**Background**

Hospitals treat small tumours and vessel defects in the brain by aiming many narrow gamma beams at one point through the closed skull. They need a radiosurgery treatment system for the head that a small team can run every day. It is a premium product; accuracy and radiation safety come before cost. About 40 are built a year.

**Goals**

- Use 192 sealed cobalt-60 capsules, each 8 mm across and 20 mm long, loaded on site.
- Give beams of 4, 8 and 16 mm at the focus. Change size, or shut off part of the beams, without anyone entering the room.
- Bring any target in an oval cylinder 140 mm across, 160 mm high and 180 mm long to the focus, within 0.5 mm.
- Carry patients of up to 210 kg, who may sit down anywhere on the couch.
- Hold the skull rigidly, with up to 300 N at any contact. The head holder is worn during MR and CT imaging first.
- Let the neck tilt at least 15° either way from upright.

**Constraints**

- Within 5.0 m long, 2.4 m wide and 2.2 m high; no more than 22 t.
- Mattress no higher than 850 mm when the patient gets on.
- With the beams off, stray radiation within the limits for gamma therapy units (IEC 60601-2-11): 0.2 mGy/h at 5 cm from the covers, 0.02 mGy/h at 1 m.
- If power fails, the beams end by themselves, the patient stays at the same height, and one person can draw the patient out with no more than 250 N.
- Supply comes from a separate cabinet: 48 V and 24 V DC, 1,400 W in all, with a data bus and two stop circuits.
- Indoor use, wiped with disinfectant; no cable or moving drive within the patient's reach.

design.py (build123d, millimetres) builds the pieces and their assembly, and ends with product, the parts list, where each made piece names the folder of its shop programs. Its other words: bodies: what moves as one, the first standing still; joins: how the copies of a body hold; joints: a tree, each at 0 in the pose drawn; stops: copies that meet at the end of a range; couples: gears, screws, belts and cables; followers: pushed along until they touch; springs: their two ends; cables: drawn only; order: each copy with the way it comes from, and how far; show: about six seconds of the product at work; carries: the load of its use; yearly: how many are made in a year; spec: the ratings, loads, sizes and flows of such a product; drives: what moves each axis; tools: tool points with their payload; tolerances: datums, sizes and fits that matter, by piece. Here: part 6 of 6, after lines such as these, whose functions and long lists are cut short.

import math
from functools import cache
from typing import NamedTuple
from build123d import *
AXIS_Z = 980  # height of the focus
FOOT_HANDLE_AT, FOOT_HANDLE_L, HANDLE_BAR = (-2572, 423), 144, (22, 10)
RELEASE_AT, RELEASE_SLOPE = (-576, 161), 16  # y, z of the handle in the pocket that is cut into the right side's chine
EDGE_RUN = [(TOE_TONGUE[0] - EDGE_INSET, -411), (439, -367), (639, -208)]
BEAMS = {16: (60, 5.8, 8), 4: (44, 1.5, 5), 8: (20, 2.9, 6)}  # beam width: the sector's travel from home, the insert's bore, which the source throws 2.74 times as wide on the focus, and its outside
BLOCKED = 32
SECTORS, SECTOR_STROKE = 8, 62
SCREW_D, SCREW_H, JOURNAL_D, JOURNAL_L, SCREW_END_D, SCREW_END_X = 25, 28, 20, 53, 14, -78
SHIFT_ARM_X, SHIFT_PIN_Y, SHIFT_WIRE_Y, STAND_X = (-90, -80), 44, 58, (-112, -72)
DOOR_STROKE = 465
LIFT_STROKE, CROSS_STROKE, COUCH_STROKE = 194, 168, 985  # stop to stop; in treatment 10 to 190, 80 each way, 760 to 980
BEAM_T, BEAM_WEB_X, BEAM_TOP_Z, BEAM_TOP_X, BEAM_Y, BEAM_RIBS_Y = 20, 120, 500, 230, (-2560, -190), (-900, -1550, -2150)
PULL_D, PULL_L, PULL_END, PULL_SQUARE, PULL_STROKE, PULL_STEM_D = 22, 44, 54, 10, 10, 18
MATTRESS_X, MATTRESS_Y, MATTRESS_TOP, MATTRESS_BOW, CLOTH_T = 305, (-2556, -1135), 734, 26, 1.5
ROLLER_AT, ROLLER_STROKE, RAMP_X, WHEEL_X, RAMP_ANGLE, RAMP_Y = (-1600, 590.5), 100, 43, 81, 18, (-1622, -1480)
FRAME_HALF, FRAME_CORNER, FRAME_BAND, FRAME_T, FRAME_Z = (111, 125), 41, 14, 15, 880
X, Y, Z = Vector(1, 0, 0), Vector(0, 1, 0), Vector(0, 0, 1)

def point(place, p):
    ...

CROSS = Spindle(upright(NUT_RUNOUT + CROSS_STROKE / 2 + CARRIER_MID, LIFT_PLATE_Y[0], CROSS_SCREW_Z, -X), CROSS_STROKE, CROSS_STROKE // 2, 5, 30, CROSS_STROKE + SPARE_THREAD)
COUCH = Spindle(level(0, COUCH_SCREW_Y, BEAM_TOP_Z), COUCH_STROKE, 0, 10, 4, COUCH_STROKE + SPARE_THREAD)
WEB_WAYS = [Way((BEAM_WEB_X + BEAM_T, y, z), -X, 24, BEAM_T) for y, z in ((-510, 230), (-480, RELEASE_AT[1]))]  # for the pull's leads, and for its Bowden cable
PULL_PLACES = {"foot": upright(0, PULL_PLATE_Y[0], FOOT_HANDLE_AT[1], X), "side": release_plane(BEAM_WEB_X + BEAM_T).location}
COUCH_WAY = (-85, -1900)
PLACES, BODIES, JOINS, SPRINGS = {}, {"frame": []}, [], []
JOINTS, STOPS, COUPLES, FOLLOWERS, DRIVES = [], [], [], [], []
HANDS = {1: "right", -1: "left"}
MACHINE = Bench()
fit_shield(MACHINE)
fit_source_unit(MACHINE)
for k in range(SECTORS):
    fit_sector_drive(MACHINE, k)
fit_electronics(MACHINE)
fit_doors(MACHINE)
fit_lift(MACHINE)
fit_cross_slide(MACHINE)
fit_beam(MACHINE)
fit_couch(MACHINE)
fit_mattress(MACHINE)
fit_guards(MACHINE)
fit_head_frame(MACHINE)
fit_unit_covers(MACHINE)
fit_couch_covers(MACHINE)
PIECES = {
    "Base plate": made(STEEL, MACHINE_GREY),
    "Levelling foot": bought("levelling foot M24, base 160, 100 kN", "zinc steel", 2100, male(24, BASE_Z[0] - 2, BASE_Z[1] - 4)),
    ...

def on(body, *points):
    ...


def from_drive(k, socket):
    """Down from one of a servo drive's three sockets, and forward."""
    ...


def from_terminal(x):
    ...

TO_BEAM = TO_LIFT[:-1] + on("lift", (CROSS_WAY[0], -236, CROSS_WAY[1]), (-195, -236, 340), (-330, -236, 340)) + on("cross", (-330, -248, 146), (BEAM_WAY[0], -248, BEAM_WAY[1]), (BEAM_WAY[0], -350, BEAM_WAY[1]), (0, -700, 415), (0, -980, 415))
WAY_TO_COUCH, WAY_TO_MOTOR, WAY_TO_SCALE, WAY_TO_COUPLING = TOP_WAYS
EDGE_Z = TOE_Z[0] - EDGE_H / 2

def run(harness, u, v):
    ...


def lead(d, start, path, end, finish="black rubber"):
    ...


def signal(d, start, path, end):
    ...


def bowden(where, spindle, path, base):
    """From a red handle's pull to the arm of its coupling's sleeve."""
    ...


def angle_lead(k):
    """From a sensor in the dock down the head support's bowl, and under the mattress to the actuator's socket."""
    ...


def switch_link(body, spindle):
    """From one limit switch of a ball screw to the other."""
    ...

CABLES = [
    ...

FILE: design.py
    signal(5, from_drive(1, -1), run(TO_BEAM, 0, 1), on("cross", (WAY_TO_SCALE[0] + 2, WAY_TO_SCALE[1], 430), (WAY_TO_SCALE[0] + 2, WAY_TO_SCALE[1], 512), point(COUCH.scale(), (COUCH_STROKE / 2 + 60, 0, 12)))),
    signal(4, from_drive(1, 1), run(TO_BEAM, 0, -1), on("cross", (WAY_TO_SCALE[0] - 5, WAY_TO_SCALE[1], 420), (WAY_TO_SCALE[0] - 5, WAY_TO_SCALE[1], 510), point(COUCH.switches()[1], (15, 0, 10)))),
    switch_link("cross", COUCH),
    signal(4, from_terminal(-80), run(TO_BEAM, -1, -1)[:-2], on("cross", (-69, -505, 226), (175, -505, 226), (175, -575, 226), point(PULL_PLACES["side"], (0, PULL_D / 2, 35)))),
    signal(4, on("cross", point(PULL_PLACES["side"], (0, PULL_D / 2, 22)), (162, -580, 234), (162, -514, 234), (60, -514, 234)), on("cross", (20, -700, 404), (20, -2300, 404), (55, -2360, 410), (55, -2424, FOOT_HANDLE_AT[1])), on("cross", point(PULL_PLACES["foot"], (PULL_D / 2, 0, 24)))),
    signal(3, on("cross", (*EDGE_RUN[-1], EDGE_Z)), on("cross", (674, -180, EDGE_Z), (674, -178, 62), (440, -330, 62), (162, -400, 75), (162, -560, 110)), on("cross", point(PULL_PLACES["side"], (0, -PULL_D / 2, 22)))),
    lead(6, from_drive(2, 0), run(TO_BEAM, -1, 0), on("cross", (*WAY_TO_COUCH, 420), (*WAY_TO_COUCH, 506), (COUCH_WAY[0], -2030, 506)) + on("couch", (COUCH_WAY[0], -2030, 548), (*COUCH_WAY, 548), (*COUCH_WAY, 592), (-20, -1930, 592))),
    *(angle_lead(k) for k in range(2)),
    bowden("foot", COUCH, on("cross", (0, -2320, FOOT_HANDLE_AT[1]), (WAY_TO_COUPLING[0], -2320, 440), (*WAY_TO_COUPLING, 450), (*WAY_TO_COUPLING, BEAM_TOP_Z + SCREW_H)), "cross"),
    bowden("side", CROSS, on("cross", (50, *RELEASE_AT), (50, *WEB_WAYS[1].at[1:]), (210, *WEB_WAYS[1].at[1:]), (290, -375, 162), (440, -345, 162)) + on("lift", point(CROSS.place, (-294, SHIFT_WIRE_Y, SCREW_H))), "lift"),
]

SECTOR_NAMES = [f"sector {k + 1}" for k in range(SECTORS)]
SHOT = dict(zip(SECTOR_NAMES, [BEAMS[16][0], BEAMS[8][0], BEAMS[4][0], BEAMS[16][0], BLOCKED, BEAMS[16][0], BEAMS[4][0], BEAMS[8][0]]))
PATIENT_KG = 210

product = {
    "name": "Stereotactic radiosurgery system",
    "yearly": 40,
    "pieces": PIECES,
    "bodies": BODIES,
    "joins": JOINS,
    "joints": JOINTS,
    "stops": STOPS,
    "couples": COUPLES,
    "followers": [{"joint": "mattress", "between": ["Ramp-1", "Ramp bearing-1"], "toward": -1}, *FOLLOWERS],
    "springs": SPRINGS,
    "drives": DRIVES,
    "tools": [{"on": "Support skin-2", "at": (0, ROLLER_AT[0] + 100, MATTRESS_TOP), "payload_kg": PATIENT_KG}],
    "carries": [{"on": ["Mattress top-1"], "newtons": round(PATIENT_KG * 9.81)}],
    "cables": CABLES,
    "tolerances": {"together": [["Plug 1", "Plug 2"], ["Plug 2", "Plug 3"], ["Collimator hub", "Collimator segment"]]},  # the dowel holes are reamed through the stacked discs, and into each segment once it is aimed at the focus
    "order": MACHINE.steps,
    "show": [
        {"move": {"door right": DOOR_STROKE, "lift": AXIS_Z - FRAME_Z, "roller": 60}, "seconds": 1.2},
        {"move": {"couch": 950}, "seconds": 1.4},
        {"move": {"cross": 55, "lift": 150, **SHOT}, "seconds": 0.7},
        {"move": {"cross": -70, "lift": 70, "couch": 900}, "seconds": 0.7},
        {"move": {"cross": 0, "lift": AXIS_Z - FRAME_Z, **dict.fromkeys(SECTOR_NAMES, 0)}, "seconds": 0.5},
        {"move": {"couch": 0}, "seconds": 1.2},
        {"move": {"door right": 0, "lift": 0, "roller": 0}, "seconds": 1}],
    "spec": {"size": [4460, 2120, 1910], "grams": 20_000_000, "volts": 48, "watts": 1400,
             "loads": [{"on": f"Grip cup {hand}-1", "newtons": 100, "way": X * side} for side, hand in HANDS.items()]},
}
